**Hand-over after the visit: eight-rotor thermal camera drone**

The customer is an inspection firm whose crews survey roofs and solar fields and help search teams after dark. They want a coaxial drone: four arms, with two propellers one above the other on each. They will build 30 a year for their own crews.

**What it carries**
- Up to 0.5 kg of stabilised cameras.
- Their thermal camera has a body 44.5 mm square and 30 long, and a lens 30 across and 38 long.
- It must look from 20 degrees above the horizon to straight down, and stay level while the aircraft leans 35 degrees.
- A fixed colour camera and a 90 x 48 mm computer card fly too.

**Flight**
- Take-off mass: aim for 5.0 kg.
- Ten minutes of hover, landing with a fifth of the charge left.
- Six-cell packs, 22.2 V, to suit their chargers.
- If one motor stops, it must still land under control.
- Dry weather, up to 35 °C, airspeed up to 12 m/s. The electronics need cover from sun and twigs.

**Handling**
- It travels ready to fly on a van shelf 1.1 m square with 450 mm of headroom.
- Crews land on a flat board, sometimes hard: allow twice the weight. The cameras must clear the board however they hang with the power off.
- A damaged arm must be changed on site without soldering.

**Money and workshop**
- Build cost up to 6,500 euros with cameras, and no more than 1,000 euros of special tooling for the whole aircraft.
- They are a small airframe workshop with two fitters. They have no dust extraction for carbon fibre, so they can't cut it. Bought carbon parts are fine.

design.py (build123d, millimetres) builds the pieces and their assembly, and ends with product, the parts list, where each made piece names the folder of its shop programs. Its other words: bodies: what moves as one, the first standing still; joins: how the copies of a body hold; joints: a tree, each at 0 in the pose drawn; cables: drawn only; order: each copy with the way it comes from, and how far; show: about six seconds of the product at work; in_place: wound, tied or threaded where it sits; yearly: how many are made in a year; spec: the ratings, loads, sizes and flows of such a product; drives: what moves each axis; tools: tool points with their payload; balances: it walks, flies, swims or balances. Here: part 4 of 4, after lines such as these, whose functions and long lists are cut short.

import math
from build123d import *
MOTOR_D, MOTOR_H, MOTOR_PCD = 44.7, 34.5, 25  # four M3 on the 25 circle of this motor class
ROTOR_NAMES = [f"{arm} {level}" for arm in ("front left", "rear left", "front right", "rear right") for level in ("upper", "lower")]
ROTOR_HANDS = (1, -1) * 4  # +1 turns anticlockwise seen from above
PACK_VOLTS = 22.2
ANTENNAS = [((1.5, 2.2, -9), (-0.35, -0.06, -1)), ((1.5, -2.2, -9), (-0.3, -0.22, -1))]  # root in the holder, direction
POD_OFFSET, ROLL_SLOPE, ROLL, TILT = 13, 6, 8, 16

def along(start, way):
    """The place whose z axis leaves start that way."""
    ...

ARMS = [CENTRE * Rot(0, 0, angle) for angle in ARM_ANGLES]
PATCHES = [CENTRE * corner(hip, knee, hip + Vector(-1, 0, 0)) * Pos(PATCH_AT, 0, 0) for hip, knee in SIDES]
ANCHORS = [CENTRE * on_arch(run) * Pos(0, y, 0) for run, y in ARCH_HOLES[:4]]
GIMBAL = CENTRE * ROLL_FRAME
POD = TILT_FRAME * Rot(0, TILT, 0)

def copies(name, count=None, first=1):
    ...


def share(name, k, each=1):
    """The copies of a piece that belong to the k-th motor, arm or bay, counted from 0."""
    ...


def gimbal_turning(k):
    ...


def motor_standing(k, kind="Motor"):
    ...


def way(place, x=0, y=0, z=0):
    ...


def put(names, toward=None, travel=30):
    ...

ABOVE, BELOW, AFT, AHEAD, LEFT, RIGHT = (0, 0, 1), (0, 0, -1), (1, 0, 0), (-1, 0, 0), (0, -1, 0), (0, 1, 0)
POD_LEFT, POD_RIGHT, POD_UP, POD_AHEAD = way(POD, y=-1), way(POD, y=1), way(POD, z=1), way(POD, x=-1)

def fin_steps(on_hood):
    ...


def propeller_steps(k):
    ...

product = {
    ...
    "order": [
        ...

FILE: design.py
        {"group": "top", "steps": [
            put("Top plate-1"), put(copies("Grommet", 2, 4), ABOVE), put(copies("Board standoff", 4), ABOVE), put(copies("Board screw", 4), BELOW), put("Power board-1", ABOVE),
            put(copies("Deck standoff", 4), ABOVE), put("Mast ferrule-1", ABOVE), put(copies("Mast screw", 2), ABOVE), put(copies("Mast nut", 2), BELOW)]},
        {"group": "mast", "steps": [put("GPS compass-1"), put("Mast ferrule-2", BELOW), put(copies("Compass screw", 2), BELOW), put("Mast-1", BELOW), put("Mast pin-2", LEFT)]},
        {"group": "deck", "steps": [put("Deck-1"), put("Power unit-1", BELOW)]},
        {"group": "tray", "steps": [
            put("Computer box-1"), put("Computer-1", ABOVE, 50), put(copies("Computer screw", 4), ABOVE, 40), put("Computer lid-1", ABOVE),
            put(copies("Lid screw", 4), ABOVE), put("Tray-1", BELOW), put(copies("Box screw", 4), BELOW), put("Status lamp-1", BELOW)]},
        {"group": "fixed camera", "steps": [put("Camera bracket-1"), put("Fixed camera-1", BELOW), put(copies("Camera screw", 2), ABOVE), put("Fixed lens-1", AHEAD)]},
        {"group": "hood", "steps": [put("Hood frame-1"), *fin_steps(on_hood=True)]},

        {"group": "pod", "steps": [
            put("Pod frame-1"), *fin_steps(on_hood=False), put("Colour camera-1", POD_AHEAD), put("Lens bezel-1", POD_AHEAD),
            put(motor_standing(1, "Gimbal motor") + gimbal_turning(1), POD_LEFT), put(share("Rotor screw", 1, 4), POD_RIGHT, 100),
            {"put": ["Thermal core-1", "Thermal lens-1"], "path": [[14 * v for v in way(POD, x=1)], [70 * v for v in POD_UP]]},
            put("Video recorder-1", POD_UP, 40), put("Pod sensor-1", POD_UP), put(copies("Pod screw", 6)[::2], POD_RIGHT, 40), put(copies("Pod screw", 6)[1::2], POD_LEFT, 40),
            put("@hood", POD_UP, 40), put("Hood screw-1", POD_RIGHT, 40), put("Hood screw-2", POD_LEFT, 40)]},
        {"group": "damper top", "steps": [put("Upper damper plate-1"), put(copies("Gimbal standoff", 6), ABOVE), put(copies("Gimbal screw", 6, 7), BELOW)]},
        {"group": "hanger", "steps": [
            put("Strut saddle-1"), put("Lower damper plate-1", ABOVE), put(copies("Saddle screw", 2), ABOVE), put(copies("Damper ball", 6), ABOVE),
            put("@damper top", ABOVE)]},
        {"group": "gimbal", "steps": [
            put("Yoke-1"), put("Tilt motor mount-1", POD_RIGHT), put(copies("Yoke screw", 2), POD_RIGHT),
            put(motor_standing(0, "Gimbal motor") + gimbal_turning(0), way(GIMBAL, x=1)), put(share("Rotor screw", 0, 4), way(GIMBAL, x=-1)),
            put("Roll motor mount-1", way(GIMBAL, x=1)), put(share("Stator screw", 0, 4), way(GIMBAL, x=1)),
            put("Gimbal strut-1", RIGHT), put(copies("Strut screw", 2, 3), RIGHT), put(copies("Strut brace", 2), LEFT, 70), put(copies("Brace screw", 2), RIGHT),
            put("@hanger", ABOVE), put(copies("Strut screw", 2), RIGHT, 40),
            put("Gimbal strut-2", LEFT, 70), put(copies("Strut screw", 4, 5) + copies("Brace screw", 2, 3), LEFT, 70),
            put("@pod", POD_AHEAD, 160), put(share("Stator screw", 1, 4), POD_LEFT)]},
        {"group": "arch", "steps": [put("Arch-1"), *[step for k, anchor in enumerate(ANCHORS, 1)
                                                     for step in (put(f"String screw-{k}", way(anchor, z=1)), put(f"String eye-{k}", way(anchor, z=-1)),
                                                                  put(f"String nut-{k}", way(anchor, z=-1)))]]},
        put("Bottom plate-1"), put(copies("Grommet", 3), ABOVE),
        put(copies("Tray standoff", 2), BELOW), put(copies("Tray screw", 2), ABOVE), put("Antenna holder-1", BELOW), put("Holder screw-1", ABOVE),
        put(copies("Controller standoff", 4), BELOW), put(copies("Controller screw", 4), ABOVE), put("Gimbal controller-1", BELOW), put(copies("Controller screw", 4, 5), BELOW),
        put(copies("Battery dock", 2) + ["Pack stop-1"], ABOVE), put(copies("Dock screw", 6), BELOW), put(copies("Battery plug", 2), AFT), put(copies("Grip pad", 2), ABOVE),
        put(copies("Frame standoff", 6), ABOVE), put(copies("Post sleeve", 2), ABOVE, 45), put(copies("Bottom screw", 5), BELOW), put("Tail standoff-1", BELOW),
        put("@fixed camera", BELOW, 50), put(copies("Bracket screw", 2), ABOVE), put(copies("Bracket nut", 2), BELOW),
        put("@gimbal", BELOW, 60), put(copies("Gimbal screw", 6), ABOVE),
        put("Sensor pad-2", ABOVE), put("Gimbal regulator-1", ABOVE, 40),
        put("Cross clamp half-2", ABOVE), put(copies("Cross spacer", 8), ABOVE), put("Cross clamp half-1", ABOVE),
        put("@top", ABOVE), put(copies("Top screw", 3) + ["Top screw-6"], ABOVE), put(copies("Cross bolt", 8), ABOVE, 60),
        put("@gear", BELOW, 240), put(copies("Cross nut", 8), BELOW, 40),
        # The cross nuts stay a turn slack while the arms slide into their bores, which carry them at once; then they are tightened to 0.5 N m.
        *[step for k, arm in enumerate(ARMS, 1) for step in (put(f"@arm {k}", way(arm, x=1), 40), put(f"Root screw-{k}", ABOVE))],
        *[put(f"Leg patch-{k}", way(patch, y=1), 20) for k, patch in enumerate(PATCHES, 1)], *[{"put": [tie], "in_place": "tied"} for tie in ("Cable tie-1", "Yoke tie-1")],
        put("@tray", BELOW, 70), put(copies("Tray screw", 3, 3), BELOW),
        put(["USB plug-1", "AV plug-1", "Video plug-1"], BELOW), put("Power plug-1", AHEAD, 25), put("Harness plug-1", LEFT, 40),
        *[put(f"Antenna tube-{k}", way(along(*antenna), z=1)) for k, antenna in enumerate(ANTENNAS, 1)],
        put("@deck", ABOVE), put(copies("Deck screw", 4), ABOVE),
        put(["Video transmitter-1", "Video socket-1", "Video antenna-1"], ABOVE), put("Receiver-1", ABOVE), put("Arch pad-1", ABOVE),
        put("Autopilot-1", ABOVE, 60), put("Sensor pad-1", ABOVE, 60), put("Inertial unit-1", ABOVE, 60),
        put("@arch", ABOVE, 180), put(copies("Top screw", 2, 4), ABOVE), put("@mast", ABOVE), put("Mast pin-1", LEFT, 15),
        *[step for k in range(8) for step in propeller_steps(k)],
        # As before each flight: the packs are strapped in first, and plugged in last.
        put("Battery-1", AFT, 150), *[{"put": [strap], "in_place": "threaded"} for strap in (*copies("Battery strap", 2), "Tail strap-1")],
        put(copies("Pack socket", 2), AFT),
    ],
    "show": [
        {"move": {**{name: 900 * hand for name, hand in zip(ROTOR_NAMES, ROTOR_HANDS)}, "roll": -ROLL, "tilt": -10}, "seconds": 1, "steady": True},
        {"move": {**{name: 2700 * hand for name, hand in zip(ROTOR_NAMES, ROTOR_HANDS)}, "tilt": -90}, "seconds": 1.5, "steady": True},
        {"move": {**{name: 3960 * hand for name, hand in zip(ROTOR_NAMES, ROTOR_HANDS)}, "roll": -40, "tilt": -55}, "seconds": 1, "steady": True},
        {"move": {**{name: 5760 * hand for name, hand in zip(ROTOR_NAMES, ROTOR_HANDS)}, "roll": 25, "tilt": -25}, "seconds": 1.5, "steady": True},
        {"move": {**{name: 6840 * hand for name, hand in zip(ROTOR_NAMES, ROTOR_HANDS)}, "roll": 0, "tilt": 0}, "seconds": 1, "steady": True},
    ],
    # At full throttle, 6,800 rpm, each coaxial pair lifts 43 N, three and a half times its share of the weight. That bends the arm 1.6 (first mode 37 Hz),
    # with 16.5 N m and 36 MPa at its root, which the opposite arm balances through the cross clamp; none of it reaches the landing gear.
    "spec": {"grams": 5000, "volts": PACK_VOLTS, "watts": 570, "mates": [["Motor plate-1", f"PCD {MOTOR_PCD}"]],
             "loads": [{"on": "Motor plate-1", "newtons": 43, "way": list(ABOVE)}]},
}
